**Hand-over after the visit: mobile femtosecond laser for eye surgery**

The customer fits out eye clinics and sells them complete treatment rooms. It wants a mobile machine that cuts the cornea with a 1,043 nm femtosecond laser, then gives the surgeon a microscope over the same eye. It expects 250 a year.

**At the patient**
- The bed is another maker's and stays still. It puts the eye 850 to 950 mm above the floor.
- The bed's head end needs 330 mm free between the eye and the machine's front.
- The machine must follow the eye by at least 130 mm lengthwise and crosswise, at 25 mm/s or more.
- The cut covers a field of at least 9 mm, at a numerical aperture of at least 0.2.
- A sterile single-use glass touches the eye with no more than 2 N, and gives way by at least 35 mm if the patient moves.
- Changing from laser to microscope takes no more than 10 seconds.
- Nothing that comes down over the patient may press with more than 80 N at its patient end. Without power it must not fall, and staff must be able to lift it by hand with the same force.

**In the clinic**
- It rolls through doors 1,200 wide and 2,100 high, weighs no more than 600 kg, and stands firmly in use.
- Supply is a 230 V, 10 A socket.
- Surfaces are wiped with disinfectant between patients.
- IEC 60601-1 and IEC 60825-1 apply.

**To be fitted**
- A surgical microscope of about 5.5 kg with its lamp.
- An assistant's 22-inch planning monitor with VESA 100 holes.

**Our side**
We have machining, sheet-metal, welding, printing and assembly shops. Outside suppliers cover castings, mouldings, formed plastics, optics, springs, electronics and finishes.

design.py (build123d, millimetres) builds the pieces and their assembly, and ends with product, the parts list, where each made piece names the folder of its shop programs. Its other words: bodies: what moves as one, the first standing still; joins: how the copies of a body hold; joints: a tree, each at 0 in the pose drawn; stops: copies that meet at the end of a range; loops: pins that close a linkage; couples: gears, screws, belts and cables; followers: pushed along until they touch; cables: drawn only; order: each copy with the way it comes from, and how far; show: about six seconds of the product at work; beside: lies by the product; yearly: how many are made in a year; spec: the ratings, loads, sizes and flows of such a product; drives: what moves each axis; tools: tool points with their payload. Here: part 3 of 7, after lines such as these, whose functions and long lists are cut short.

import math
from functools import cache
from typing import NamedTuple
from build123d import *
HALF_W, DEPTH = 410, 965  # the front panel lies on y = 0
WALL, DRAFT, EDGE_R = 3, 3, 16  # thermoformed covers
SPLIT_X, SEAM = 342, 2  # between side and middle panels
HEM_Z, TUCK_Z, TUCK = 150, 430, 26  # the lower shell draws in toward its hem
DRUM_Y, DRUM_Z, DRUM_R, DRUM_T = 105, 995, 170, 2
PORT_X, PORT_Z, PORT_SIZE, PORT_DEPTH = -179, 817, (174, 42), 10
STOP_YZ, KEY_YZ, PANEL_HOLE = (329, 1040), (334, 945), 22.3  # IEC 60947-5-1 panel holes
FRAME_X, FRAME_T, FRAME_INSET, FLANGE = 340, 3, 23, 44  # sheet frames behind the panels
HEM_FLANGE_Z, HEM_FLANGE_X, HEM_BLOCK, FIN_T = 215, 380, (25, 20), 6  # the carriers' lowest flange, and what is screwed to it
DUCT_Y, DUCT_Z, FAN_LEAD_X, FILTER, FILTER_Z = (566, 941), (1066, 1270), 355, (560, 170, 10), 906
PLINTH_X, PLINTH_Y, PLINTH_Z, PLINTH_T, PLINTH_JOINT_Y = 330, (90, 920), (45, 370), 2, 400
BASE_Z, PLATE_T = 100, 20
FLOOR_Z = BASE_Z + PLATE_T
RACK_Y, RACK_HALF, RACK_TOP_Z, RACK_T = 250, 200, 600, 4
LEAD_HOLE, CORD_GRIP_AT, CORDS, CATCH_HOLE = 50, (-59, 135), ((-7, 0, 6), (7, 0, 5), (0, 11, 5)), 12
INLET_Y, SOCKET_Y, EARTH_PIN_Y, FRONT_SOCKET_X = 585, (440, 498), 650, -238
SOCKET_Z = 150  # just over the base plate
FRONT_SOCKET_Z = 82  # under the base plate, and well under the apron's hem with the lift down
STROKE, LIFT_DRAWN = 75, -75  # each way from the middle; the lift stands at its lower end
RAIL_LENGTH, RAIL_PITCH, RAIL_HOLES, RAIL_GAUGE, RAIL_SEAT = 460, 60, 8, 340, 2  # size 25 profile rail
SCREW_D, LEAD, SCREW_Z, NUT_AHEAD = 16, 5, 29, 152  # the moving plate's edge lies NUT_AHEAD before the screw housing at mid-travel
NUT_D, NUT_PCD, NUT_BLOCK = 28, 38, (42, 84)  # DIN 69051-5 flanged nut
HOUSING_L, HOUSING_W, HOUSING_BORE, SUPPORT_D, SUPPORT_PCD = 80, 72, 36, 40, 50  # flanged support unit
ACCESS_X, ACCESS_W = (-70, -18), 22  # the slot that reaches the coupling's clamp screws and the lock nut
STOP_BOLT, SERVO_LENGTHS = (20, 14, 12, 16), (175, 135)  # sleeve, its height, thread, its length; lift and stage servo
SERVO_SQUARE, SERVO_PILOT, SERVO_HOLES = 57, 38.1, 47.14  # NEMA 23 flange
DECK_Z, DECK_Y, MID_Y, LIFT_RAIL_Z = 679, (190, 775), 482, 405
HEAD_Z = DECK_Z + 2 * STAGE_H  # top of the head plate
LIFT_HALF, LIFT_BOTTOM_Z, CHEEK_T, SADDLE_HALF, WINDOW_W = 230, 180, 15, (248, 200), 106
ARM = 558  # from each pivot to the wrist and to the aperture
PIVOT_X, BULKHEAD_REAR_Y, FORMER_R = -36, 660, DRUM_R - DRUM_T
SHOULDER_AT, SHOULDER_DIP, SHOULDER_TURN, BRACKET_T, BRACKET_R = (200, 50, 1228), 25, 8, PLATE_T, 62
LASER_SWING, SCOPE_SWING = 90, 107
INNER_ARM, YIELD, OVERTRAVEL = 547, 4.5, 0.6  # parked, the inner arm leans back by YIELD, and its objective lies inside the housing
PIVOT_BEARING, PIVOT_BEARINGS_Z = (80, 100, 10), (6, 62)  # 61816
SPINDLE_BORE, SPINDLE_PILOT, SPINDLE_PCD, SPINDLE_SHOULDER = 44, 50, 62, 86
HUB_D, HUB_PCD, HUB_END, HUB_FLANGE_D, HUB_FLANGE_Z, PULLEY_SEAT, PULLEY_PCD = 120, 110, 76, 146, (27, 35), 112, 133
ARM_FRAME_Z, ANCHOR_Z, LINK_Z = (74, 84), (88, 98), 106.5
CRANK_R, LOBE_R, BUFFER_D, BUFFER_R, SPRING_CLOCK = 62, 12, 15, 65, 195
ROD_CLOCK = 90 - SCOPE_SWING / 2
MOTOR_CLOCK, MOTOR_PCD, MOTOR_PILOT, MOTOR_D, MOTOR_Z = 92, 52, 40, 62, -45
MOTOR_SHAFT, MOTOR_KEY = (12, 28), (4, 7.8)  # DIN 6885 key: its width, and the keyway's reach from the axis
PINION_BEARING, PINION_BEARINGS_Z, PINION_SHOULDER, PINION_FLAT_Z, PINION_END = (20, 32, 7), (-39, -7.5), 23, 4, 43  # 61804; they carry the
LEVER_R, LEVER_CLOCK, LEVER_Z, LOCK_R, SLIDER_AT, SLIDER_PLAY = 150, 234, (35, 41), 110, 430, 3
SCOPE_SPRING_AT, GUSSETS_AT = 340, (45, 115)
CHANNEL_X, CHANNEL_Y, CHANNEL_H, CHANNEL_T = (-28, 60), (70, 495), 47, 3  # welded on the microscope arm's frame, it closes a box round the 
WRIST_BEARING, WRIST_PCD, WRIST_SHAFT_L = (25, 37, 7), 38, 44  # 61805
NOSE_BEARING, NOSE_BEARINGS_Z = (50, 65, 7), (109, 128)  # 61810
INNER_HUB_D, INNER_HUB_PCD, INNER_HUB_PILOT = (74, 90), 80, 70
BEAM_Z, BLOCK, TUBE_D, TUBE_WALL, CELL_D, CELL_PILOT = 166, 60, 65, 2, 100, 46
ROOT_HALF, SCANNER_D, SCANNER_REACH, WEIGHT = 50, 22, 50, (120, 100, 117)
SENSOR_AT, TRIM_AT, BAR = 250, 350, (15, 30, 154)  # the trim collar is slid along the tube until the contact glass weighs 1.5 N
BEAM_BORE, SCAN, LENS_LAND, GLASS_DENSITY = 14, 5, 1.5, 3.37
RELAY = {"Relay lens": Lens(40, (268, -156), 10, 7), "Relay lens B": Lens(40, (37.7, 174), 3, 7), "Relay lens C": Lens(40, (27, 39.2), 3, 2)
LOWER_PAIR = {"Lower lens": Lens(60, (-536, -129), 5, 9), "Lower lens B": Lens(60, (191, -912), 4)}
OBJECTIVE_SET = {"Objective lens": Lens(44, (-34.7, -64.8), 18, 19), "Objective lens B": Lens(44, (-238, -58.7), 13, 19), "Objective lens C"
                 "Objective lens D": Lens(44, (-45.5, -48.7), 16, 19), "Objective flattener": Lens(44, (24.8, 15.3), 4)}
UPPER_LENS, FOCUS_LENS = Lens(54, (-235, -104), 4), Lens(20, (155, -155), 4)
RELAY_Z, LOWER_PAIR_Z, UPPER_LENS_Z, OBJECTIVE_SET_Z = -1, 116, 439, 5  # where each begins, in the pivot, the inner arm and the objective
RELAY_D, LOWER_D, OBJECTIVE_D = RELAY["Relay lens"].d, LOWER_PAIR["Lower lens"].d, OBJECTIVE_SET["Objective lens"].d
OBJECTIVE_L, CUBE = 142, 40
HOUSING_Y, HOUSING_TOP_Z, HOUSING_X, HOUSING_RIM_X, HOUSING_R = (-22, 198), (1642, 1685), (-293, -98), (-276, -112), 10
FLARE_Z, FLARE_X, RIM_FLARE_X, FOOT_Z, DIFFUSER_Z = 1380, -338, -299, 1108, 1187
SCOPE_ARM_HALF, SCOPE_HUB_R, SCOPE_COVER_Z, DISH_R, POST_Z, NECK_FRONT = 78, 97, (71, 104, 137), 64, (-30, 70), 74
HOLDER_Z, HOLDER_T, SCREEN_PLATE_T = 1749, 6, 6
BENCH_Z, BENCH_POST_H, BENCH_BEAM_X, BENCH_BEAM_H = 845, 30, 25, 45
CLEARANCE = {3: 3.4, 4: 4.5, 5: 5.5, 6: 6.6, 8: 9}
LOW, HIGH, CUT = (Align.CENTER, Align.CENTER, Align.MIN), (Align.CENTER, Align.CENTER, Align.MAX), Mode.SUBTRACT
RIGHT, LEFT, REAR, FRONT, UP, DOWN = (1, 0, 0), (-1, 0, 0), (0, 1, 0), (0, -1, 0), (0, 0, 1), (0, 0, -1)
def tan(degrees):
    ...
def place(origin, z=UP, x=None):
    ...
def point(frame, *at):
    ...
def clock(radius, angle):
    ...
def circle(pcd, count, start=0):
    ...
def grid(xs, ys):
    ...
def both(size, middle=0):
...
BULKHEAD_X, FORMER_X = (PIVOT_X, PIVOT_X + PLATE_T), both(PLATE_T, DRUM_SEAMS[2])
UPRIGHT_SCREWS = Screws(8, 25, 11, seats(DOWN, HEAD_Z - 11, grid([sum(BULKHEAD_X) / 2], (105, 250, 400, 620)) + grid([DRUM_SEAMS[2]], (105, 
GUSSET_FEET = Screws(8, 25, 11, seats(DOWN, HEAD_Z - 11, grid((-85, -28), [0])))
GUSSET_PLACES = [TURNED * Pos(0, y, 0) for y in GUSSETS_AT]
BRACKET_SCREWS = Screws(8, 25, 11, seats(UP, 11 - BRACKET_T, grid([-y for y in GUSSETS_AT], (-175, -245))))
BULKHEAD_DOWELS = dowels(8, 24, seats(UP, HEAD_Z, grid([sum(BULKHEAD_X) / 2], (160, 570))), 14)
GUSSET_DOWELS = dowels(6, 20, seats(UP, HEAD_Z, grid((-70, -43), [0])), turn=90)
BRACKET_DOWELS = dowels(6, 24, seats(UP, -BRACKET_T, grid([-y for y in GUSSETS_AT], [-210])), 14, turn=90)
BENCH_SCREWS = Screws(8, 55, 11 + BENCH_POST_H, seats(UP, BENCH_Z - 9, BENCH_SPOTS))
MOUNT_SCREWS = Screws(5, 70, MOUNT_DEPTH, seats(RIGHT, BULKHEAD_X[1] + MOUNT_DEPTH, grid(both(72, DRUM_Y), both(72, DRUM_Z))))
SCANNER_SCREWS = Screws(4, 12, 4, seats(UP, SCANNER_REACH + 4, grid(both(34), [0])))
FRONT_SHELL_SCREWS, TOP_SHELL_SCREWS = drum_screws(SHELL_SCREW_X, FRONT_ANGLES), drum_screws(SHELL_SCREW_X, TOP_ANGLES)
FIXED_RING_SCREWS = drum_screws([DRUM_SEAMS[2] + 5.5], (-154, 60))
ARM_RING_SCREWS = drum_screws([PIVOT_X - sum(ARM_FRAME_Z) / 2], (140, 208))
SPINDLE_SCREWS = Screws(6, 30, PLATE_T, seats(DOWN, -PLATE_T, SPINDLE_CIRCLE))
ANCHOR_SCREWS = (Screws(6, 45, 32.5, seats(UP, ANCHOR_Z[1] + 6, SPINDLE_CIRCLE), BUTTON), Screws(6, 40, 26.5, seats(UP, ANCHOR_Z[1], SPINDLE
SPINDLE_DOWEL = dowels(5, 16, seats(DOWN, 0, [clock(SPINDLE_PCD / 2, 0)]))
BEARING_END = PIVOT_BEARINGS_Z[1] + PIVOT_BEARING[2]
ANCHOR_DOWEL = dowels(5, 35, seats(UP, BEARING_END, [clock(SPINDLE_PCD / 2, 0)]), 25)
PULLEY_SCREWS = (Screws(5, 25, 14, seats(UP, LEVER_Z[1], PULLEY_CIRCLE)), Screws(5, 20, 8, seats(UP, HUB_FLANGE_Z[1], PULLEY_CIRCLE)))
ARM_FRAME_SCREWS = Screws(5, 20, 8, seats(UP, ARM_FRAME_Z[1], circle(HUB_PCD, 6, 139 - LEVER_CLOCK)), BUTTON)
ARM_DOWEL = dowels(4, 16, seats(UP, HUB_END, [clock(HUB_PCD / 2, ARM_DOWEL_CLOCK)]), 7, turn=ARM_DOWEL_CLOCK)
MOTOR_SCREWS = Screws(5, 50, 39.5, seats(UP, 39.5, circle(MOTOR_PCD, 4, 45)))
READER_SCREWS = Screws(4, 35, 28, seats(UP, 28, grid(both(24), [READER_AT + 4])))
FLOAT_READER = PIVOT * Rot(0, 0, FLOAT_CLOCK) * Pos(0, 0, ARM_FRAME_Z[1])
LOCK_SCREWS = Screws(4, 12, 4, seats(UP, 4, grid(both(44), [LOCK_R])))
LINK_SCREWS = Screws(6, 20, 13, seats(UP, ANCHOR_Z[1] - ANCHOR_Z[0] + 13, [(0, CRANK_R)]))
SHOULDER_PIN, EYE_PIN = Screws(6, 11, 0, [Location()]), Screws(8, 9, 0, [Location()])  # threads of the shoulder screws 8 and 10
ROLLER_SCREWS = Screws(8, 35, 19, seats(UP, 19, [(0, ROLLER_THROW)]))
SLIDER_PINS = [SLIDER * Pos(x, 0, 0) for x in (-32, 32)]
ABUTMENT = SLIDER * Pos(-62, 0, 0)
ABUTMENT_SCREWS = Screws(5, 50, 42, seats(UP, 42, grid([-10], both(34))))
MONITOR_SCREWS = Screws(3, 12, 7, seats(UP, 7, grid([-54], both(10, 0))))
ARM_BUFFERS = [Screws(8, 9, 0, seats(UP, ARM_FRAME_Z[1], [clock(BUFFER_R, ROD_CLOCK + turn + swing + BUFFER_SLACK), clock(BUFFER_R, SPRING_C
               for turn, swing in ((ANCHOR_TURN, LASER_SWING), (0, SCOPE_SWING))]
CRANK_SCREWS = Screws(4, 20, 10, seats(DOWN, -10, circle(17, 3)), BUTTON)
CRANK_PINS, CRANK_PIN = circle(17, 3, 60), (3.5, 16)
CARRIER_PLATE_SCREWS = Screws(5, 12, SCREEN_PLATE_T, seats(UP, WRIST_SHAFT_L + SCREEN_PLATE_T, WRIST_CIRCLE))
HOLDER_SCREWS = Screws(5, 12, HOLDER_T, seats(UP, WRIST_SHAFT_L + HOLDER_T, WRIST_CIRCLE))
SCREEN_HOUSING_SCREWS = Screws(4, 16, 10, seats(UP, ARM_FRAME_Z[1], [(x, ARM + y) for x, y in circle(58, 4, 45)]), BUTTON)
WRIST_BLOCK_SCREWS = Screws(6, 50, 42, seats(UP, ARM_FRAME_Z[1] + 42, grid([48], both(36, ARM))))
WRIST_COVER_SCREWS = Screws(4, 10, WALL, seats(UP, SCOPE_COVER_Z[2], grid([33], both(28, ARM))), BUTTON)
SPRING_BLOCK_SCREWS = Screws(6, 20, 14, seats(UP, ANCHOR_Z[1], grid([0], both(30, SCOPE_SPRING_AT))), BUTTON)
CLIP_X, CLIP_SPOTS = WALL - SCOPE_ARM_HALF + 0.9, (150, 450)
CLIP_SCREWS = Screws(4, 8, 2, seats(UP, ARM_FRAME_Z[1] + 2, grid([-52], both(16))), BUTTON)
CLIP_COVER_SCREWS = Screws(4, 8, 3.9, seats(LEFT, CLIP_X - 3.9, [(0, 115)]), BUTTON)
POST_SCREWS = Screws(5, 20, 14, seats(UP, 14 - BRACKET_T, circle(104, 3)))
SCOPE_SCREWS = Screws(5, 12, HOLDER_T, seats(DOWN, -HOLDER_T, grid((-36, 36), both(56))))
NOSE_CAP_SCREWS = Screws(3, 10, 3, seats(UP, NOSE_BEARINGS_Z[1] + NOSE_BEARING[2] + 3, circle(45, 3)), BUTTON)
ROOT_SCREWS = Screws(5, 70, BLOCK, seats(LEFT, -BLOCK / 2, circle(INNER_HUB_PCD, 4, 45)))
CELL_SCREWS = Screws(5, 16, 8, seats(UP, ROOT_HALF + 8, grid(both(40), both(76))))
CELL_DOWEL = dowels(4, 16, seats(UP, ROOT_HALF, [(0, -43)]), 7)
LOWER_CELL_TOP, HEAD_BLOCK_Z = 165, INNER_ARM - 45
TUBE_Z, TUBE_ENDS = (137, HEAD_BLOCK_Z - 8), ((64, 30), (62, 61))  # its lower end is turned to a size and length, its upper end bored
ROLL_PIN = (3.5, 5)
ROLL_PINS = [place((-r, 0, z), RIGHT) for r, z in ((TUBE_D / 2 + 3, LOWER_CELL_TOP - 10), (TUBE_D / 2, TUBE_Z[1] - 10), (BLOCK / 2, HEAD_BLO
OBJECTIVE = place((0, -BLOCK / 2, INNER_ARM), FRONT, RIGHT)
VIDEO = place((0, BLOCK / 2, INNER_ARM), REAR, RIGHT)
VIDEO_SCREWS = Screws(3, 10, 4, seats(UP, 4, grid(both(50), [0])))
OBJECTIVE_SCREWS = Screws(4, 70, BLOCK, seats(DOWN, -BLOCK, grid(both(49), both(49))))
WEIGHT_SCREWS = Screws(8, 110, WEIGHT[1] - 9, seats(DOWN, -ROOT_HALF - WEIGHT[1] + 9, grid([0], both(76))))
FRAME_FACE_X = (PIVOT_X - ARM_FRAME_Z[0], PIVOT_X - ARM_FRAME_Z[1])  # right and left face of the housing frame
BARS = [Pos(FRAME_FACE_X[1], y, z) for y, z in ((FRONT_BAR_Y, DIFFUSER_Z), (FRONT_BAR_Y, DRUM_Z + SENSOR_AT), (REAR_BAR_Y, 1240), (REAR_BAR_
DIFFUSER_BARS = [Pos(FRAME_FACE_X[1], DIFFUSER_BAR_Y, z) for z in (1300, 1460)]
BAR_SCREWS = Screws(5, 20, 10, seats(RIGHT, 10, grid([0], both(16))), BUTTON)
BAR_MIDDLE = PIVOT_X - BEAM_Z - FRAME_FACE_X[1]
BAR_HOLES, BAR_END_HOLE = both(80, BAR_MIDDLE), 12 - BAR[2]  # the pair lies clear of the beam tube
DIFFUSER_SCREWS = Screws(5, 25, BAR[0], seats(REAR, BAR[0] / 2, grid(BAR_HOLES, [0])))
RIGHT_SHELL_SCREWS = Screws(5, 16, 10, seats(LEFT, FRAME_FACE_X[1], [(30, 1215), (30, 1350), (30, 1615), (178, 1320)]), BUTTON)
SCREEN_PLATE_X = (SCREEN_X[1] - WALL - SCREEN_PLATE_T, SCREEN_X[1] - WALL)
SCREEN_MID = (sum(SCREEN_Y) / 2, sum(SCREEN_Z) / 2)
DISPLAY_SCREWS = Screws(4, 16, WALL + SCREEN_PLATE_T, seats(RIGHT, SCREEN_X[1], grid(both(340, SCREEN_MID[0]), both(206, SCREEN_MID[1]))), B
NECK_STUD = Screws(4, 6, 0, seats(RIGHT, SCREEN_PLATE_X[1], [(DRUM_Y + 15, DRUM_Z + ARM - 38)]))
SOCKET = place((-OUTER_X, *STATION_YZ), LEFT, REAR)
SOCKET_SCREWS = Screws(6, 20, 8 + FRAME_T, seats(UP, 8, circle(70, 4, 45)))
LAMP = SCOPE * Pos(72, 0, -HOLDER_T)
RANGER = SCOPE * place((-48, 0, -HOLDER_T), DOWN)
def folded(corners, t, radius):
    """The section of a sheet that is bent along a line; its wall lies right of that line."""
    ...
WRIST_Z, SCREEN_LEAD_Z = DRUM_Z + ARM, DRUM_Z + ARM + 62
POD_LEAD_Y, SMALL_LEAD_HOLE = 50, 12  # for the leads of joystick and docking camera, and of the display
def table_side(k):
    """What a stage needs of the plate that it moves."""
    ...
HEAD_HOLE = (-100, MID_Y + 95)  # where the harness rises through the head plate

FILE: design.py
def make_head_plate():
    with BuildPart() as plate:
        with BuildSketch(Plane.XY.offset(HEAD_Z)):
            add(rectangle(both(2 * HALF_W - 20), (FRAME_INSET, DEPTH - FRAME_INSET), 10))
            add(rectangle((-HOUSING_L - SERVO_LENGTHS[1] - STROKE - 5, NUT_AHEAD), both(WINDOW_W, MID_Y), 8), mode=CUT)
            with Locations(HEAD_HOLE):
                Circle(LEAD_HOLE / 2, mode=CUT)
        extrude(amount=-PLATE_T)
        table_side(2)
        clear(UPRIGHT_SCREWS, sink=9)
        clear(GUSSET_FEET.at(*GUSSET_PLACES), sink=9)
        for screws in (and_left(SIDE_FRAME_SCREWS), BENCH_SCREWS, case_screws("Laser driver")):
            tap(screws, through=PLATE_T)
        tap(case_screws(*SUCTION_LINE, "Head terminals"))
        tap(CLAMP_SCREWS.at(CLAMPS[5]))
        ream(BULKHEAD_DOWELS, through=PLATE_T)
        ream(GUSSET_DOWELS.at(*GUSSET_PLACES), through=PLATE_T)
    return plate.part


def make_screw_housing():
    with BuildPart() as housing:
        block((-HOUSING_L, 0), both(HOUSING_W), (-SCREW_Z - RAIL_SEAT, SCREW_Z - 1))
        bore((0, 0, 0), LEFT, HOUSING_BORE, HOUSING_L)
        bore((0, 0, 0), LEFT, SUPPORT_D, 17.5)
        bore((-HOUSING_L, 0, 0), RIGHT, SERVO_PILOT + 0.1, 3)
        slab(rectangle(ACCESS_X, both(ACCESS_W), 7), Plane.XY, (0, SCREW_Z), CUT)
        clear(HOUSING_SCREWS, sink=7)
        tap(SUPPORT_SCREWS)
        tap(SERVO_SCREWS)
    return housing.part


def make_nut_block():
    with BuildPart() as nut_block:
        block((-NUT_BLOCK[0], 0), both(NUT_BLOCK[1]), (4 - SCREW_Z, SCREW_Z - 1))
        bore((0, 0, 0), LEFT, NUT_D, NUT_BLOCK[0])
        clear(NUT_BLOCK_SCREWS)
        tap(NUT_SCREWS)
    return nut_block.part


def plinth(corners, earth):
    with BuildPart() as skirt:
        slab(folded(corners, PLINTH_T, 3 * PLINTH_T), Plane.XY, PLINTH_Z)
        clear(PLINTH_SCREWS)
        clinch_holes(earth, PLINTH_T)
    return skirt.part


def make_plinth_front():
    joint = PLINTH_JOINT_Y - SEAM / 4
    with BuildPart() as skirt:
        add(plinth(((PLINTH_X, joint), (PLINTH_X, PLINTH_Y[0]), (-PLINTH_X, PLINTH_Y[0]), (-PLINTH_X, joint)), EARTH_SCREWS.only(1, 2)))
        bore((FRONT_SOCKET_X, PLINTH_Y[0], FRONT_SOCKET_Z), REAR, PANEL_HOLE, 5)
    return skirt.part


def make_plinth_rear():
    joint = PLINTH_JOINT_Y + SEAM / 4
    with BuildPart() as skirt:
        add(plinth(((-PLINTH_X, joint), (-PLINTH_X, PLINTH_Y[1]), (PLINTH_X, PLINTH_Y[1]), (PLINTH_X, joint)), EARTH_SCREWS.only(2, 3)))
        block(both(10, PLINTH_X), both(27.5, INLET_Y), both(47.5, SOCKET_Z), CUT)  # IEC 60320 C14 inlet with switch and fuses
        clinch_holes(INLET_SCREWS, PLINTH_T)
        for y in SOCKET_Y:
            bore((PLINTH_X, y, SOCKET_Z), LEFT, PANEL_HOLE, 5)
        bore((PLINTH_X, EARTH_PIN_Y, SOCKET_Z), LEFT, 12.5, 5)
    return skirt.part


RACK_HOLES = seats(REAR, RACK_Y, grid(both(240), [185]))
BOARD_STUDS = Screws(3, 6, 0, [BOARD * Pos(seat.position.X, seat.position.Y, 0) for seat in BOARD_SCREWS.seats])


def make_rack():
    with BuildPart() as rack:
        slab(folded(((RACK_Y + 55, FLOOR_Z), (RACK_Y, FLOOR_Z), (RACK_Y, RACK_TOP_Z)), RACK_T, 2 * RACK_T), Plane.YZ, both(2 * RACK_HALF))
        clear(RACK_SCREWS)
        for screws in (case_screws("Motor drive", "Contactor", "Base terminals", "Power supply"), BOARD_STUDS, EARTH_SCREWS.only(0, 1), CLAMP_SCREWS.at(CLAMPS[0])):
            tap(screws, through=RACK_T)
        with Locations(*RACK_HOLES):
            Cylinder(LEAD_HOLE / 2, RACK_T, align=LOW, mode=CUT)
    return rack.part


BEND_INSET, LEG = FRAME_INSET + 2 * FRAME_T, FLANGE - 2 * FRAME_T


def inward_flange(start, end):
    """Folded from the edge start-end of a side frame, which runs clockwise as seen from its outside."""
    flange((OUTER_X, *start), (OUTER_X, *end), LEFT, FRAME_T, LEG)


def catch_holes(studs):
    with Locations(*studs.seats):
        Cylinder(CATCH_HOLE / 2, FRAME_T, align=HIGH, mode=CUT)


@cache
def lower_carrier():
    front, rear, bottom, top = BEND_INSET, DEPTH - BEND_INSET, HEM_FLANGE_Z + FRAME_T, COVER_Z - 2 * FRAME_T
    with BuildPart() as carrier:
        with BuildSketch(Plane.YZ.offset(FRAME_X)):
            add(rectangle((front, rear), (bottom, top)))
            for ys in ((380, 560), (680, 830)):
                add(rectangle(ys, (TUCK_Z + 25, 590), 20), mode=CUT)
            for ys in ((110, 440), (525, 855)):
                add(rectangle(ys, (bottom + 50, TUCK_Z - 25), 20), mode=CUT)
        extrude(amount=FRAME_T)
        inward_flange((front, TUCK_Z + 5), (front, top - 15))
        inward_flange((front + 20, top), (rear - 20, top))
        inward_flange((rear, top - 15), (rear, TUCK_Z + 5))
        flange((FRAME_X, front + 40, bottom), (FRAME_X, rear - 40, bottom), RIGHT, FRAME_T, HEM_FLANGE_X - FRAME_X - 2 * FRAME_T)
        for name in ("Lower side", "Lower cheek", "Apron", "Band"):
            catch_holes(PANEL_STUDS[name])
        for screws in (CARRIER_SCREWS, HEM_SCREWS, FIN_SCREWS, PANEL_SCREWS["Lower cheek"], PANEL_SCREWS["Band"]):
            clear(screws)
        clinch_holes(REAR_STUDS.only(0, 2), FRAME_T)
        clinch_holes(DECK_COVER_SCREWS.only(3, 6), FRAME_T)
    return carrier.part


def make_carrier_right():
    return lower_carrier()


def make_carrier_left():
    with BuildPart() as carrier:
        add(mirrored(lower_carrier()))
        clear(SOCKET_SCREWS.at(SOCKET))
        bore(SOCKET.position, RIGHT, 30, FRAME_T)
        clinch_holes(CLAMP_SCREWS.at(CLAMPS[1]), FRAME_T)
    return carrier.part


def make_deck_cover():
    """Closes the lower shell under the moving head."""
    with BuildPart() as cover:
        with BuildSketch(Plane.XY.offset(COVER_Z)):
            add(rectangle(both(2 * HALF_W - 12), both(DEPTH - 28, DEPTH / 2), 14))
            add(rectangle(both(2 * SADDLE_HALF[0] + 10), both(2 * (SADDLE_HALF[1] + STROKE), MID_Y), 10), mode=CUT)
        extrude(amount=2)
        clear(DECK_COVER_SCREWS)
    return cover.part


@cache
def side_frame():
    front, rear, bottom = BEND_INSET, DEPTH - BEND_INSET, HEAD_Z + 2 * FRAME_T
    on_slope, on_top = (lambda y, panel=panel: point(panel, 0, y, -BEND_INSET)[1:] for panel in (SLOPE_PANEL, TOP_PANEL))
    with BuildPart() as frame:
        with BuildSketch(Plane.YZ.offset(FRAME_X)):
            add(outline((front, bottom), (rear, bottom), (rear, on_top(480)[1] - 10), on_top(480), on_top(0), on_slope(300), on_slope(-60), (front, DRUM_Z)))
            with Locations((DRUM_Y, DRUM_Z)):
                Circle(FORMER_R)
            add(rectangle((520, 830), (bottom + 90, DUCT_Z[0] - 20), 20), mode=CUT)
        extrude(amount=FRAME_T)
        inward_flange((front, PORT_Z - 12), (front, PORT_Z + 12))
        inward_flange(on_slope(45), on_slope(270))
        inward_flange(on_top(20), on_top(455))
        inward_flange((rear, on_top(480)[1] - 30), (rear, bottom + 20))
        inward_flange((rear - 50, bottom), (260, bottom))
        for name in ("Upper side", "Upper cheek", "Drum cap", "Slope"):
            clear(PANEL_SCREWS[name])
        for name in ("Port strip", "Top"):
            catch_holes(PANEL_STUDS[name])
        clear(SIDE_FRAME_SCREWS)
        clinch_holes(REAR_STUDS.only(2, 5), FRAME_T)
    return frame.part


def make_side_frame_right():
    with BuildPart() as frame:
        add(side_frame())
        for spot in FAN_SPOTS:
            bore((FRAME_X, *spot), RIGHT, FAN_BORE, FRAME_T)
        clinch_holes(FAN_SCREWS, FRAME_T)
    return frame.part


SWITCH_HOLE = place((-FRAME_X, STOP_YZ[0], (STOP_YZ[1] + KEY_YZ[1]) / 2), LEFT)


def make_side_frame_left():
    with BuildPart() as frame:
        add(mirrored(side_frame()))
        catch_holes(END_PLATE_STUDS)
        clear(END_RIB_SCREWS)
        bore(SWITCH_HOLE.position, LEFT, LEAD_HOLE, FRAME_T)
    return frame.part


# ================================================================ the two pivots, which share their pieces
LEAD_IN = 0.5

def make_spindle():
    seat_r, shoulder_r, pilot_r, end = PIVOT_BEARING[0] / 2, SPINDLE_SHOULDER / 2, SPINDLE_PILOT / 2 - 0.02, BEARING_END - 0.5
    with BuildPart() as spindle:
        revolve(section((SPINDLE_BORE / 2, -4), (pilot_r - LEAD_IN, -4), (pilot_r, LEAD_IN - 4), (pilot_r, 0), (shoulder_r, 0), (shoulder_r, PIVOT_BEARINGS_Z[0]),
                        (seat_r, PIVOT_BEARINGS_Z[0]), (seat_r, end - 1), (seat_r - 1, end), (SPINDLE_BORE / 2, end)), Axis.Z)
        tap(SPINDLE_SCREWS)
        tap(ANCHOR_SCREWS[1])
        ream(SPINDLE_DOWEL)
        ream(ANCHOR_DOWEL)
    return spindle.part


def make_hub():
    """Its thin-section bearings are set in retaining compound."""
    seat_r, rib_r, (z0, z1) = PIVOT_BEARING[1] / 2 + 0.02, PIVOT_BEARING[1] / 2 - 3, HUB_FLANGE_Z
    first, second, start = PIVOT_BEARINGS_Z[0] + PIVOT_BEARING[2], PIVOT_BEARINGS_Z[1], 4
    with BuildPart() as hub:
        revolve(section((seat_r + LEAD_IN, start), (PULLEY_SEAT / 2 - 1, start), (PULLEY_SEAT / 2 - 0.02, start + 1), (PULLEY_SEAT / 2 - 0.02, z0), (HUB_FLANGE_D / 2, z0),
                        (HUB_FLANGE_D / 2, z1), (HUB_D / 2 - 0.08, z1), (HUB_D / 2 - 0.08, HUB_END - LEAD_IN), (HUB_D / 2 - LEAD_IN, HUB_END), (seat_r + LEAD_IN, HUB_END),
                        (seat_r, HUB_END - LEAD_IN), (seat_r, second), (rib_r, second), (rib_r, first), (seat_r, first), (seat_r, start + LEAD_IN)), Axis.Z)
        clear(PULLEY_SCREWS[1])
        tap(ARM_FRAME_SCREWS)
        ream(ARM_DOWEL)
    return hub.part


def make_bearing_cap():
    with BuildPart() as cap:
        add(ring(SPINDLE_BORE, SPINDLE_SHOULDER, BEARING_END, ANCHOR_Z[0]))
        clear(ANCHOR_SCREWS[1])
        ream(ANCHOR_DOWEL)
    return cap.part


def make_bearing_spacer():
    return ring(PIVOT_BEARING[0] + 0.2, SPINDLE_SHOULDER, PIVOT_BEARINGS_Z[0] + PIVOT_BEARING[2], PIVOT_BEARINGS_Z[1])


def lobe(radius, angle, width=2 * LOBE_R):
    with BuildSketch() as sketch:
        with Locations(clock(radius / 2, angle)):
            SlotCenterToCenter(radius, width, rotation=90 + angle)
    return sketch.sketch


def make_anchor():
    """Stands still inside the arm: its lobes hold the levelling rod and the gas spring, and meet the buffers."""
    with BuildPart() as anchor:
        with BuildSketch(Plane.XY.offset(ANCHOR_Z[0])) as plan:
            Circle(SPINDLE_SHOULDER / 2)
            add([lobe(CRANK_R, ROD_CLOCK), lobe(CRANK_R, SPRING_CLOCK)])
            Circle(SPINDLE_BORE / 2, mode=CUT)
            for angle, screws in ((ROD_CLOCK, LINK_SCREWS), (SPRING_CLOCK, EYE_PIN)):
                with Locations(clock(CRANK_R, angle)):
                    Circle(screws.d / 2, mode=CUT)
        extrude(amount=ANCHOR_Z[1] - ANCHOR_Z[0])
        clear(ANCHOR_SCREWS[1])
        ream(ANCHOR_DOWEL)
    return anchor.part


def make_lever():
    """The lock's plunger rides on its sector through the whole swing, and drops in when the arm is parked."""
    with BuildPart() as lever:
        with BuildSketch(Plane.XY.offset(LEVER_Z[0])):
            Circle(LOCK_R + 12)
            add(outline((0, 0), (0, 2 * LOCK_R), clock(3 * LOCK_R, LASER_SWING / 2), clock(2 * LOCK_R, LASER_SWING + 8)), mode=Mode.INTERSECT)
            Circle(HUB_FLANGE_D / 2 + 3)
            add(outline((-34, 60), (34, 60), (13, LEVER_R + 12, 9), (-13, LEVER_R + 12, 9)))
            Circle(HUB_D / 2 + 0.2, mode=CUT)
            with Locations((0, LOCK_R)):
                Circle(5.5, mode=CUT)  # the lock's plunger goes in here
            with Locations((0, LEVER_R)):
                Circle(EYE_PIN.d / 2, mode=CUT)
        extrude(amount=LEVER_Z[1] - LEVER_Z[0])
        clear(PULLEY_SCREWS[0])
    return lever.part


def make_pinion_housing():
    """Clamped between the gear motor and the plate. Its bearings are set in retaining compound."""
    seat_r, rib_r, pilot_r, recess_r = PINION_BEARING[1] / 2 + 0.02, PINION_BEARING[1] / 2 - 1.5, MOTOR_PILOT / 2 - 0.02, MOTOR_PILOT / 2
    first, second, end = PINION_BEARINGS_Z[0] + PINION_BEARING[2], PINION_BEARINGS_Z[1], PINION_BEARINGS_Z[1] + PINION_BEARING[2]
    with BuildPart() as housing:
        revolve(section((recess_r + LEAD_IN, MOTOR_Z), (MOTOR_D / 2, MOTOR_Z), (MOTOR_D / 2, -PLATE_T), (pilot_r, -PLATE_T), (pilot_r, end - LEAD_IN), (pilot_r - LEAD_IN, end),
                        (seat_r + LEAD_IN, end), (seat_r, end - LEAD_IN), (seat_r, second), (rib_r, second), (rib_r, first), (seat_r, first), (seat_r, MOTOR_Z + 4),
                        (seat_r + LEAD_IN, MOTOR_Z + 3.5), (recess_r, MOTOR_Z + 3.5), (recess_r, MOTOR_Z + LEAD_IN)), Axis.Z)
        clear(MOTOR_SCREWS.at(Pos(0, 0, MOTOR_Z)))
    return housing.part


def pinion_blank():
    seat_r, bore_r, collar_z = PINION_BEARING[0] / 2, MOTOR_SHAFT[0] / 2, PINION_BEARINGS_Z[0]
    with BuildPart() as blank:
        revolve(section((bore_r + LEAD_IN, collar_z - 2), (PINION_SHOULDER / 2, collar_z - 2), (PINION_SHOULDER / 2, collar_z), (seat_r, collar_z), (seat_r, PINION_END - LEAD_IN),
                        (seat_r - LEAD_IN, PINION_END), (bore_r, PINION_END), (bore_r, collar_z - 2 + LEAD_IN)), Axis.Z)
    return blank.part


def make_pinion_shaft():
    """The gear's keyed shaft slides into it; the clutch pulley sits on its flat, and keeps its collar against the rear bearing."""
    seat_r = PINION_BEARING[0] / 2
    with BuildPart() as shaft:
        add(pinion_blank())
        block((0, MOTOR_KEY[1]), both(MOTOR_KEY[0]), (MOTOR_Z, PINION_END), CUT)
        block((-seat_r, 1 - seat_r), both(2 * seat_r), (PINION_FLAT_Z, PINION_END), CUT)
    return shaft.part


def pivot_side(k, t):
    """What a pivot needs of the plate that carries it."""
    with Locations(SPINDLES[k]):
        Cylinder(SPINDLE_PILOT / 2, t, align=HIGH, mode=CUT)
    with Locations(PINIONS[k]):
        Cylinder(MOTOR_PILOT / 2, t, align=HIGH, mode=CUT)
    clear(SPINDLE_SCREWS.at(SPINDLES[k]))
    ream(SPINDLE_DOWEL.at(SPINDLES[k]), through=t)
    clear(MOTOR_SCREWS.at(MOTORS[k]), sink=-MOTOR_Z - MOTOR_SCREWS.grip)
    tap(READER_SCREWS.at(BELTS[k]))
    tap(ROLLER_SCREWS.at(ROLLERS[k]), through=t)


def upright(rear_y, rear_z):
    """A disc that fills the drum, on a foot."""
    with BuildSketch() as plate:
        with Locations((DRUM_Y, DRUM_Z)):
            Circle(FORMER_R - 0.3)
        add(outline((DRUM_Y - 20, HEAD_Z), (rear_y, HEAD_Z), (rear_y, rear_z, 15), (DRUM_Y - 20, rear_z)))
    return plate.sketch


def make_bulkhead():
    with BuildPart() as bulkhead:
        with BuildSketch(Plane.YZ.offset(PIVOT_X)):
            add(upright(BULKHEAD_REAR_Y, DRUM_Z + 38))
            add(rectangle((290, 590), (HEAD_Z + 45, DRUM_Z - 60), 20), mode=CUT)
            add(rectangle(both(HOUSING_W + 18, MID_Y), both(10, HEAD_Z), 4), mode=CUT)  # the cross stage's servo passes under here
        extrude(amount=PLATE_T)
        pivot_side(0, PLATE_T)
        for screws in (UPRIGHT_SCREWS.only(0, 4), FRONT_SHELL_SCREWS.only(0, 2), TOP_SHELL_SCREWS.only(0, 2), MOUNT_SCREWS, LOCK_SCREWS.at(LEVER),
                       SHOULDER_PIN.at(*SLIDER_PINS), ABUTMENT_SCREWS.at(ABUTMENT), MONITOR_SCREWS.at(SLIDER)):
            tap(screws)
        ream(BULKHEAD_DOWELS)
    return bulkhead.part


def make_former():
    with BuildPart() as former:
        with BuildSketch(Plane.YZ.offset(FORMER_X[0])):
            add(upright(DRUM_Y + 150, DRUM_Z))
            with Locations((DRUM_Y, DRUM_Z)):
                Circle(FORMER_R - 30, mode=CUT)
        extrude(amount=PLATE_T)
        for screws in (UPRIGHT_SCREWS.only(4, 6), FRONT_SHELL_SCREWS.only(2, 4), TOP_SHELL_SCREWS.only(2, 4), FIXED_RING_SCREWS):
            tap(screws)
    return former.part


def make_shoulder_bracket():
    rear, foot = -GUSSETS_AT[1] - 13, -262
    with BuildPart() as bracket:
        with BuildSketch(SHOULDER):
            Circle(BRACKET_R)
            add(outline((BRACKET_R, 0), (-BRACKET_R, 0), (-BRACKET_R, -135, 20), (rear, -160, 10), (rear, foot, 10), (38, foot, 20), (38, -170, 40), (BRACKET_R, -60, 40)))
        extrude(amount=-BRACKET_T)
        pivot_side(1, BRACKET_T)
        clear(BRACKET_SCREWS.at(SHOULDER), sink=9)
        clear(POST_SCREWS.at(SHOULDER), sink=6)
        ream(BRACKET_DOWELS.at(SHOULDER), through=BRACKET_T)
    with BuildPart() as flat:
        add(SHOULDER.inverse() * bracket.part)
    return flat.part


def make_gusset():
    to_gusset = GUSSET_PLACES[0].inverse() * SHOULDER
    top, low = (point(to_gusset, 0, y, -BRACKET_T)[::2] for y in (-160, -260))
    with BuildPart() as gusset:
        slab(outline((-100, HEAD_Z), (-13, HEAD_Z), (-13, top[1] - 20, 10), top, low, (-100, low[1] - 20)), Plane.XZ, both(CHEEK_T))
        tap(GUSSET_FEET)
        tap(BRACKET_SCREWS.only(0, 2).at(to_gusset))
        ream(GUSSET_DOWELS)
        ream(BRACKET_DOWELS.only(0, 1).at(to_gusset))
    return gusset.part


def arm_root(frame, k):
    """Where an arm's frame sits on its hub."""
    with Locations(frame):
        Cylinder(SPINDLE_SHOULDER / 2 + 3, 2 * ARM_FRAME_Z[1], mode=CUT)
        Cylinder(HUB_D / 2, HUB_END, align=LOW, mode=CUT)
    clear(ARM_FRAME_SCREWS.at(frame * Rot(0, 0, LEVER_CLOCK)))
    ream(ARM_DOWEL.at(frame * Rot(0, 0, LEVER_CLOCK)))
    tap(ARM_BUFFERS[k].at(frame), through=10)


def make_housing_frame():
    front, rear, neck_z = HOUSING_Y[0] + WALL + 1, HOUSING_Y[1] - WALL - 1, DIFFUSER_Z - 16
    with BuildPart() as frame:
        with BuildSketch(Plane.YZ.offset(FRAME_FACE_X[1])):
            with Locations((DRUM_Y, DRUM_Z)):
                Circle(FORMER_R - 0.3)
            add(outline((front + 12, DRUM_Z), (rear - 16, DRUM_Z), (rear - 16, neck_z - 10), (rear, neck_z), (rear, HOUSING_TOP_Z[1] - 14, 20),
                        (front, HOUSING_TOP_Z[0] - 8, 20), (front, neck_z), (front + 12, neck_z - 10)))
            for zs in ((1150, 1300), (1400, 1495)):
                add(rectangle((50, 160), zs, 20), mode=CUT)
            with Locations(*[on_drum(118, angle) for angle in (60, 110, 174, 240, 295)]):
                Circle(30, mode=CUT)
            with Locations((DRUM_Y, WRIST_Z)):
                Circle(23, mode=CUT)
        extrude(amount=ARM_FRAME_Z[1] - ARM_FRAME_Z[0])
        arm_root(PIVOT, 0)
        for screws in (BAR_SCREWS.at(*BARS, *DIFFUSER_BARS), RIGHT_SHELL_SCREWS, SCREEN_HOUSING_SCREWS.at(PIVOT)):
            clear(screws)
        tap(ARM_RING_SCREWS)
        tap(READER_SCREWS.at(FLOAT_READER), through=10)
    return frame.part


def tie_bar(*tapped_at):
    with BuildPart() as bar:
        block((-BAR[2], 0), both(BAR[0]), both(BAR[1]))
        tap(BAR_SCREWS)
        tap(Screws(4, 12, 0, seats(REAR, BAR[0] / 2, grid(tapped_at, [0]))), through=BAR[0])
    return bar.part


def make_tie_bar():
    return tie_bar(*BAR_HOLES, BAR_MIDDLE, BAR_END_HOLE)


def make_diffuser_bar():
    with BuildPart() as bar:
        add(tie_bar(BAR_END_HOLE))
        clear(DIFFUSER_SCREWS)
    return bar.part


def make_scope_frame():
    with BuildPart() as frame:
        with BuildSketch(Plane.XY.offset(ARM_FRAME_Z[0])):
            Circle(SCOPE_HUB_R - 20)
            add(lobe(ARM, 0, 2 * SCOPE_ARM_HALF - 36))
            add(rectangle(both(12), (440, ARM + 8), 5), mode=CUT)  # the microscope's lead lies in here
        extrude(amount=ARM_FRAME_Z[1] - ARM_FRAME_Z[0])
        arm_root(Location(), 1)
        for screws in (WRIST_BLOCK_SCREWS, SPRING_BLOCK_SCREWS, CLIP_SCREWS.at(*[Pos(0, y, 0) for y in CLIP_SPOTS])):
            tap(screws, through=10)
    return frame.part


def make_scope_channel():
    (left, right), foot, top = CHANNEL_X, ARM_FRAME_Z[1], ARM_FRAME_Z[1] + CHANNEL_H
    with BuildPart() as channel:
        slab(folded(((left, foot), (left, top), (right, top), (right, foot)), CHANNEL_T, 2 * CHANNEL_T), Plane.XZ, (-CHANNEL_Y[1], -CHANNEL_Y[0]))
        slab(rectangle((-18, 26), both(48, SCOPE_SPRING_AT), 5), Plane.XY, (top - CHANNEL_T, top), CUT)  # for the gas spring's block and pin
    return channel.part


def make_spring_block():
    with BuildPart() as spring_block:
        with BuildSketch(Plane.XY.offset(ARM_FRAME_Z[1])):
            with Locations((0, SCOPE_SPRING_AT)):
                RectangleRounded(20, 44, 4)
                Circle(EYE_PIN.d / 2, mode=CUT)
        extrude(amount=ANCHOR_Z[1] - ARM_FRAME_Z[1])
        clear(SPRING_BLOCK_SCREWS)
    return spring_block.part


def make_cover_clip():
    with BuildPart() as clip:
        slab(folded(((-44, ARM_FRAME_Z[1]), (CLIP_X, ARM_FRAME_Z[1]), (CLIP_X, 121)), 2, 4), Plane.XZ, both(30))
        clear(CLIP_SCREWS)
        clinch_holes(CLIP_COVER_SCREWS, 2)
    return clip.part


# ---------------------------------------------------------------- levelling linkages
WRIST_BEARINGS_Z, WRIST_RIB_D, ROD_D, ROD_END_L = (3, 25), 34, 10, 24
WRIST_BEARING_END = WRIST_BEARINGS_Z[1] + WRIST_BEARING[2]


def make_wrist_shaft():
    seat_r, flange_z = WRIST_BEARING[0] / 2, WRIST_SHAFT_L - 7
    with BuildPart() as shaft:
        revolve(section((4, 0.3), (seat_r - LEAD_IN, 0.3), (seat_r, 0.3 + LEAD_IN), (seat_r, WRIST_BEARING_END), (seat_r + 1.5, WRIST_BEARING_END), (seat_r + 1.5, flange_z),
                        (24, flange_z), (24, WRIST_SHAFT_L), (4, WRIST_SHAFT_L)), Axis.Z)
        tap(CRANK_SCREWS)
        for spot in CRANK_PINS:
            bore((*spot, 0), UP, CRANK_PIN[0], 9)
        tap(CARRIER_PLATE_SCREWS, through=7)
    return shaft.part


def make_wrist_spacer():
    """Bonded into the one bore that takes both bearings."""
    return ring(WRIST_RIB_D, WRIST_BEARING[1] - 0.06, WRIST_BEARINGS_Z[0] + WRIST_BEARING[2], WRIST_BEARINGS_Z[1])


def make_wrist_sleeve():
    """Carries the clamp force from inner ring to inner ring."""
    return ring(WRIST_BEARING[0] + 0.2, WRIST_BEARING[0] + 3, WRIST_BEARINGS_Z[0] + WRIST_BEARING[2], WRIST_BEARINGS_Z[1])


def make_screen_housing():
    face = ANCHOR_Z[0] - ARM_FRAME_Z[0]
    with BuildPart() as housing:
        revolve(section((0, WRIST_BEARINGS_Z[0]), (22.3, WRIST_BEARINGS_Z[0]), (22.8, WRIST_BEARINGS_Z[0] + LEAD_IN), (22.8, face), (34, face), (34, WRIST_BEARING_END), (0, WRIST_BEARING_END)), Axis.Z)
        bore((0, 0, 0), UP, WRIST_BEARING[1], WRIST_BEARING_END)
        tap(SCREEN_HOUSING_SCREWS.at(SCREEN_HOUSING.inverse() * PIVOT))
    return housing.part


def make_wrist_block():
    foot, top = ARM_FRAME_Z[1] - ANCHOR_Z[1], SCOPE_COVER_Z[2] - WALL - ANCHOR_Z[1]
    with BuildPart() as wrist_block:
        slab(outline((-27, -27, 26), (57, -27, 5), (57, 27, 5), (-27, 27, 26)), Plane.XY, (foot, top))
        block((-30, 39), both(60), (foot, WRIST_BEARINGS_Z[0]), CUT)
        bore((0, 0, 0), UP, WRIST_BEARING[1], top)
        clear(WRIST_BLOCK_SCREWS.at(WRIST_BLOCK.inverse()), sink=8)
        tap(WRIST_COVER_SCREWS.at(WRIST_BLOCK.inverse()))
    return wrist_block.part


SCREEN_HOUSING, WRIST_BLOCK = PIVOT * Pos(0, ARM, ANCHOR_Z[0]) * Rot(0, 180, 0), Pos(0, ARM, ANCHOR_Z[1])


def make_crank():
    t = ANCHOR_Z[1] - ANCHOR_Z[0]
    with BuildPart() as crank:
        with BuildSketch():
            Circle(18)
            add(lobe(CRANK_R, 0, 20))
            with Locations(*circle(17, 3)):
                Circle(CLEARANCE[4] / 2, mode=CUT)
            with Locations(*CRANK_PINS):
                Circle(CRANK_PIN[0] / 2, mode=CUT)
            Circle(4.3, mode=CUT)
        extrude(amount=t)
        tap(LINK_SCREWS, through=t)
    return crank.part


def make_wrist_shim():
    return ring(WRIST_BEARING[0] + 0.2, WRIST_BEARING[0] + 3, 0, WRIST_BEARINGS_Z[0])


def make_rod_spacer():
    return ring(6.2, 9, 0, 4)


def make_eye_spacer():
    return ring(10.2, 16, 0, EYE_LIFT - 5.2)


def make_rod():
    with BuildPart() as rod:
        Cylinder(ROD_D / 2, ARM - 2 * ROD_END_L)
        tap(Screws(6, 12, 0, seats(UP, ARM / 2 - ROD_END_L, [(0, 0)]) + seats(DOWN, ROD_END_L - ARM / 2, [(0, 0)])))
    return rod.part


def make_screen_plate():
    (y, z), (wide, high) = SCREEN_MID, (360, 226)
    with BuildPart() as plate:
        with BuildSketch(Plane.YZ.offset(SCREEN_PLATE_X[0])):
            add(rectangle(both(wide, y), both(high, z), 8))
            add(rectangle(both(110, DRUM_Y), (WRIST_Z - 55, z), 30))
            for ys in ((y - 158, DRUM_Y - 30), (DRUM_Y + 30, y + 158)):
                add(rectangle(ys, (z - 75, z + 92), 15), mode=CUT)
            for z, d in ((WRIST_Z, 9), (SCREEN_LEAD_Z, SMALL_LEAD_HOLE)):  # the display's lead
                with Locations((DRUM_Y, z)):
                    Circle(d / 2, mode=CUT)
        extrude(amount=SCREEN_PLATE_X[1] - SCREEN_PLATE_X[0])
        clear(CARRIER_PLATE_SCREWS.at(WRISTS[0]))
        clear(DISPLAY_SCREWS)
        tap(NECK_STUD, through=SCREEN_PLATE_T)
    return plate.part


def make_holder():
    """The microscope's shelf, in the turned frame of its arm."""
    top, at_flange = (point(TURNED.inverse() * SHOULDER, 0, ARM + y, ANCHOR_Z[1] + WRIST_SHAFT_L)[::2] for y in (32, 0))
    knee = (at_flange[0] - (at_flange[1] - HOLDER_Z) * tan(SHOULDER_DIP), HOLDER_Z)
    middle = point(TURNED.inverse() * SCOPE, 0, 0, 0)
    front, rear = both(108, round(middle[1]))
    with BuildPart() as holder:
        slab(folded((top, knee, (middle[0] - 70, HOLDER_Z)), HOLDER_T, 4 * HOLDER_T), Plane.XZ, (-rear, -front))
        with BuildPart(mode=Mode.PRIVATE) as plan:
            slab(outline((middle[0] - 66, front, 50), (knee[0] - 20, front), (knee[0] - 20, -40), (200, -40), (200, 32), (knee[0] - 20, 32), (knee[0] - 20, rear), (middle[0] - 66, rear, 50)), Plane.XY, both(200, HOLDER_Z))
        add(plan.part, mode=Mode.INTERSECT)
        clear(HOLDER_SCREWS.at(TURNED.inverse() * WRISTS[1]))
        clear(SCOPE_SCREWS.at(TURNED.inverse() * SCOPE))
        bore(middle, DOWN, 56, HOLDER_T)
        bore(point(TURNED.inverse() * LAMP, 0, 0, 0), UP, 8, HOLDER_T)  # M8
        bore(point(TURNED.inverse() * RANGER, 0, 0, 0), UP, 12, HOLDER_T)  # M12
        with Locations(TURNED.inverse() * WRISTS[1] * Pos(0, 0, WRIST_SHAFT_L)):
            Cylinder(4.5, HOLDER_T, align=LOW, mode=CUT)
    return holder.part


# ---------------------------------------------------------------- the gas spring's watch
# A sound gas spring keeps the slider against its pins and the microswitch; one that has lost a third of its force lets the watch spring push it off.
# The microscope arm has no watch or lock of its own
def make_slider():
    with BuildPart() as slider:
        block(both(92), both(28), (0, LEVER_Z[1]))
        for width, z in ((8.1, 0), (14, 29.8)):
            with BuildSketch(Plane.XY.offset(z)):
                with Locations(*grid(both(64, -SLIDER_PLAY / 2 + 0.05), [0])):
                    SlotCenterToCenter(SLIDER_PLAY - 0.1, width)
            extrude(amount=LEVER_Z[1], mode=CUT)
        tap(EYE_PIN.at(Pos(0, 0, LEVER_Z[1])))
        bore((-46, 0, 20), RIGHT, 13, 4)
    return slider.part


def make_abutment():
    with BuildPart() as abutment:
        block((-20, 0), both(50), (0, ABUTMENT_SCREWS.grip))
        clear(ABUTMENT_SCREWS)
        bore((0, 0, 20), LEFT, 13, 4)
    return abutment.part


WATCH_WIRE, WATCH_D, WATCH_FITTED = 2, 12, 24


def make_watch_spring():
    return ring(WATCH_D - 2 * WATCH_WIRE, WATCH_D, 0, WATCH_FITTED)


# ---------------------------------------------------------------- inner arm: the beam's way from the pivot to the eye
NOSE_END, RELAY_BORE = NOSE_BEARINGS_Z[1] + NOSE_BEARING[2], RELAY_D - 2 * LENS_LAND
PILOT_L, LENS_PLAY, BOND = 3, 0.04, 0.05
RELAY_MIDDLE = (PIVOT_X - BENCH_BEAM_X + BEAM_Z) / 2  # half way between the scan mirrors


def stack_length(lenses):
    return sum(lens.edge + lens.gap for lens in lenses)


def make_relay_mount():
    """One barrel, piloted through the whole spindle, carries both halves of the relay and the inner arm's bearings."""
    seat_r, pilot_r, lens_r, flange_z = NOSE_BEARING[0] / 2, SPINDLE_BORE / 2 - 0.02, RELAY_D / 2, NOSE_BEARINGS_Z[0] - 1
    start, end, first = -14, NOSE_END - 0.3, RELAY_Z + stack_length(RELAY.values())
    second = 2 * RELAY_MIDDLE - first
    with BuildPart() as mount:
        revolve(section((lens_r + LEAD_IN, start), (pilot_r - LEAD_IN, start), (pilot_r, start + LEAD_IN), (pilot_r, ANCHOR_Z[1]), (38, ANCHOR_Z[1]), (38, flange_z),
                        (seat_r + 1.5, flange_z), (seat_r + 1.5, NOSE_BEARINGS_Z[0]), (seat_r, NOSE_BEARINGS_Z[0]), (seat_r, end - LEAD_IN), (seat_r - LEAD_IN, end),
                        (lens_r + 0.3, end), (lens_r, end - 0.3), (lens_r, second), (RELAY_BORE / 2, second), (RELAY_BORE / 2, first), (lens_r, first), (lens_r, start + LEAD_IN)), Axis.Z)
        clear(ANCHOR_SCREWS[0], sink=6)
        tap(NOSE_CAP_SCREWS)
    return mount.part


def lens_spacer(lens):
    """The ring that follows this lens."""
    return ring(lens.d - 2 * LENS_LAND, lens.d - LENS_PLAY, 0, lens.gap)


def make_relay_spacer():
    return lens_spacer(RELAY["Relay lens"])


def make_relay_shim():
    return lens_spacer(RELAY["Relay lens C"])


def make_lower_spacer():
    return lens_spacer(LOWER_PAIR["Lower lens"])


def make_objective_spacer():
    return lens_spacer(OBJECTIVE_SET["Objective lens"])


def make_objective_shim():
    return lens_spacer(OBJECTIVE_SET["Objective lens C"])


def make_nose_cap():
    with BuildPart() as cap:
        add(ring(RELAY_BORE, NOSE_BEARING[0] + 3, NOSE_END, NOSE_END + 3))
        clear(NOSE_CAP_SCREWS)
    return cap.part


def make_nose_sleeve():
    return ring(NOSE_BEARING[0] + 0.2, NOSE_BEARING[0] + 3, NOSE_BEARINGS_Z[0] + NOSE_BEARING[2], NOSE_BEARINGS_Z[1])


def make_inner_hub():
    """It is narrow where the screen's rod passes. Its thin-section bearings are set in retaining compound."""
    seat_r, (first, second), start, face = NOSE_BEARING[1] / 2 + 0.02, NOSE_BEARINGS_Z, NOSE_BEARINGS_Z[0] - 0.5, BEAM_Z - BLOCK / 2
    (narrow, wide), pilot_r, end = INNER_HUB_D, INNER_HUB_PILOT / 2 - 0.02, face + PILOT_L
    with BuildPart() as hub:
        revolve(section((seat_r + LEAD_IN, start), (narrow / 2, start), (narrow / 2, LINK_Z + 8), (wide / 2, LINK_Z + 8), (wide / 2, face), (pilot_r, face), (pilot_r, end - LEAD_IN),
                        (pilot_r - LEAD_IN, end), (seat_r + LEAD_IN, end), (seat_r, end - LEAD_IN), (seat_r, second),
                        (seat_r - 1.5, second), (seat_r - 1.5, first + NOSE_BEARING[2]), (seat_r, first + NOSE_BEARING[2]), (seat_r, start + LEAD_IN)), Axis.Z)
        tap(ROOT_SCREWS.at(PIVOT.inverse() * INNER))
    return hub.part


def make_root_block():
    with BuildPart() as root:
        Box(BLOCK, 2 * ROOT_HALF, 2 * ROOT_HALF)
        bore((BLOCK / 2, 0, 0), LEFT, INNER_HUB_PILOT, 5)
        bore((BLOCK / 2, 0, 0), LEFT, 26, BLOCK / 2)
        bore((0, 0, ROOT_HALF), DOWN, CELL_PILOT, PILOT_L + 0.5)
        bore((0, 0, ROOT_HALF), DOWN, CELL_PILOT - 6, ROOT_HALF + 14)
        bore((0, ROOT_HALF, 0), FRONT, SCANNER_D, ROOT_HALF)
        clear(ROOT_SCREWS)
        for screws in (CELL_SCREWS, SCANNER_SCREWS.at(INNER.inverse() * SCANNERS[1]), WEIGHT_SCREWS):
            tap(screws)
        ream(CELL_DOWEL)
    return root.part

def make_counterweight():
    with BuildPart() as weight:
        block((38 - WEIGHT[2], 38), both(WEIGHT[0]), (-ROOT_HALF - WEIGHT[1], -ROOT_HALF))
        clear(WEIGHT_SCREWS, sink=9)
    return weight.part


def roll_pin_holes(*pins):
    with Locations(*pins):
        Cylinder(ROLL_PIN[0] / 2, ROLL_PIN[1] + 4, align=LOW, mode=CUT)


def make_lower_cell():
    """The pair of lenses lies on its lower shoulder; the tube stands on the upper one, clear of the glass."""
    pilot_r, bore_r, seat_r, lens_r = CELL_PILOT / 2 - 0.02, CELL_PILOT / 2 - 3, TUBE_ENDS[0][0] / 2, LOWER_D / 2
    start, flange_z = ROOT_HALF - PILOT_L, ROOT_HALF + CELL_SCREWS.grip
    with BuildPart() as cell:
        revolve(section((bore_r, start), (pilot_r - LEAD_IN, start), (pilot_r, start + LEAD_IN), (pilot_r, ROOT_HALF), (CELL_D / 2, ROOT_HALF), (CELL_D / 2, flange_z),
                        (TUBE_D / 2 + 3, flange_z), (TUBE_D / 2 + 3, LOWER_CELL_TOP), (seat_r + LEAD_IN, LOWER_CELL_TOP), (seat_r, LOWER_CELL_TOP - LEAD_IN), (seat_r, TUBE_Z[0]),
                        (lens_r + 0.3, TUBE_Z[0]), (lens_r, TUBE_Z[0] - 0.3), (lens_r, LOWER_PAIR_Z), (lens_r - LENS_LAND, LOWER_PAIR_Z), (lens_r - LENS_LAND, flange_z + 4),
                        (bore_r, flange_z + 4)), Axis.Z)
        clear(CELL_SCREWS)
        ream(CELL_DOWEL)
        roll_pin_holes(ROLL_PINS[0])
    return cell.part


def make_beam_tube():
    (low, high), ((spigot_d, spigot_l), (socket_d, socket_l)) = TUBE_Z, TUBE_ENDS
    outer_r, inner_r, spigot_r, socket_r = TUBE_D / 2, TUBE_D / 2 - TUBE_WALL, spigot_d / 2 - BOND, socket_d / 2
    with BuildPart() as tube:
        revolve(section((inner_r, low), (spigot_r - 0.3, low), (spigot_r, low + 0.3), (spigot_r, low + spigot_l), (outer_r, low + spigot_l + 1), (outer_r, high),
                        (socket_r + 0.3, high), (socket_r, high - 0.3), (socket_r, high - socket_l), (inner_r, high - socket_l - 1)), Axis.Z)
        roll_pin_holes(*ROLL_PINS[:2])
    return tube.part


HEAD_SOCKET, CUBE_RELIEF = (54, 15), 13


def make_upper_cell():
    lens_r, plug_r, spigot_r = UPPER_LENS.d / 2, TUBE_ENDS[1][0] / 2 - BOND, HEAD_SOCKET[0] / 2 - 0.02
    start, shoulder, end = UPPER_LENS_Z - 4, UPPER_LENS_Z + UPPER_LENS.edge, HEAD_BLOCK_Z + HEAD_SOCKET[1]
    with BuildPart() as cell:
        revolve(section((lens_r + LEAD_IN, start), (plug_r - LEAD_IN, start), (plug_r, start + LEAD_IN), (plug_r, TUBE_Z[1]), (TUBE_D / 2, TUBE_Z[1]), (TUBE_D / 2, HEAD_BLOCK_Z),
                        (spigot_r, HEAD_BLOCK_Z), (spigot_r, end - LEAD_IN), (spigot_r - LEAD_IN, end), (spigot_r - 3, end), (spigot_r - 3, TUBE_Z[1]),
                        (lens_r - LENS_LAND, TUBE_Z[1]), (lens_r - LENS_LAND, shoulder), (lens_r, shoulder), (lens_r, start + LEAD_IN)), Axis.Z)
        roll_pin_holes(*ROLL_PINS[1:])
    return cell.part


def make_head_block():
    """The splitter cube is located by the walls of its pocket, whose corners are relieved."""
    with BuildPart() as head:
        block(both(BLOCK), both(BLOCK), (HEAD_BLOCK_Z, INNER_ARM + BLOCK / 2))
        with BuildSketch(Plane.XZ.offset(-BLOCK / 2)):
            with Locations((0, INNER_ARM)):
                Rectangle(CUBE + 2 * BOND, CUBE + 2 * BOND)
                with GridLocations(CUBE + 2 * BOND - CUBE_RELIEF, CUBE + 2 * BOND, 2, 2):
                    Circle(CUBE_RELIEF / 2)
        extrude(amount=(BLOCK + CUBE) / 2, mode=CUT)
        bore((0, 0, HEAD_BLOCK_Z), UP, HEAD_SOCKET[0], HEAD_SOCKET[1] + 0.5)
        bore((0, 0, HEAD_BLOCK_Z), UP, CUBE - 2, INNER_ARM - CUBE / 2 - HEAD_BLOCK_Z)
        bore(OBJECTIVE.position, REAR, OBJECTIVE_D + 4, PILOT_L + 0.5)
        bore(OBJECTIVE.position, REAR, CUBE - 4, BLOCK / 2)
        tap(VIDEO_SCREWS.at(VIDEO))
        clear(OBJECTIVE_SCREWS.at(OBJECTIVE))
        roll_pin_holes(ROLL_PINS[2])
    return head.part


OBJECTIVE_SHOULDER, OBJECTIVE_BORE_L = OBJECTIVE_SET_Z + stack_length(OBJECTIVE_SET.values()), OBJECTIVE_L - 10
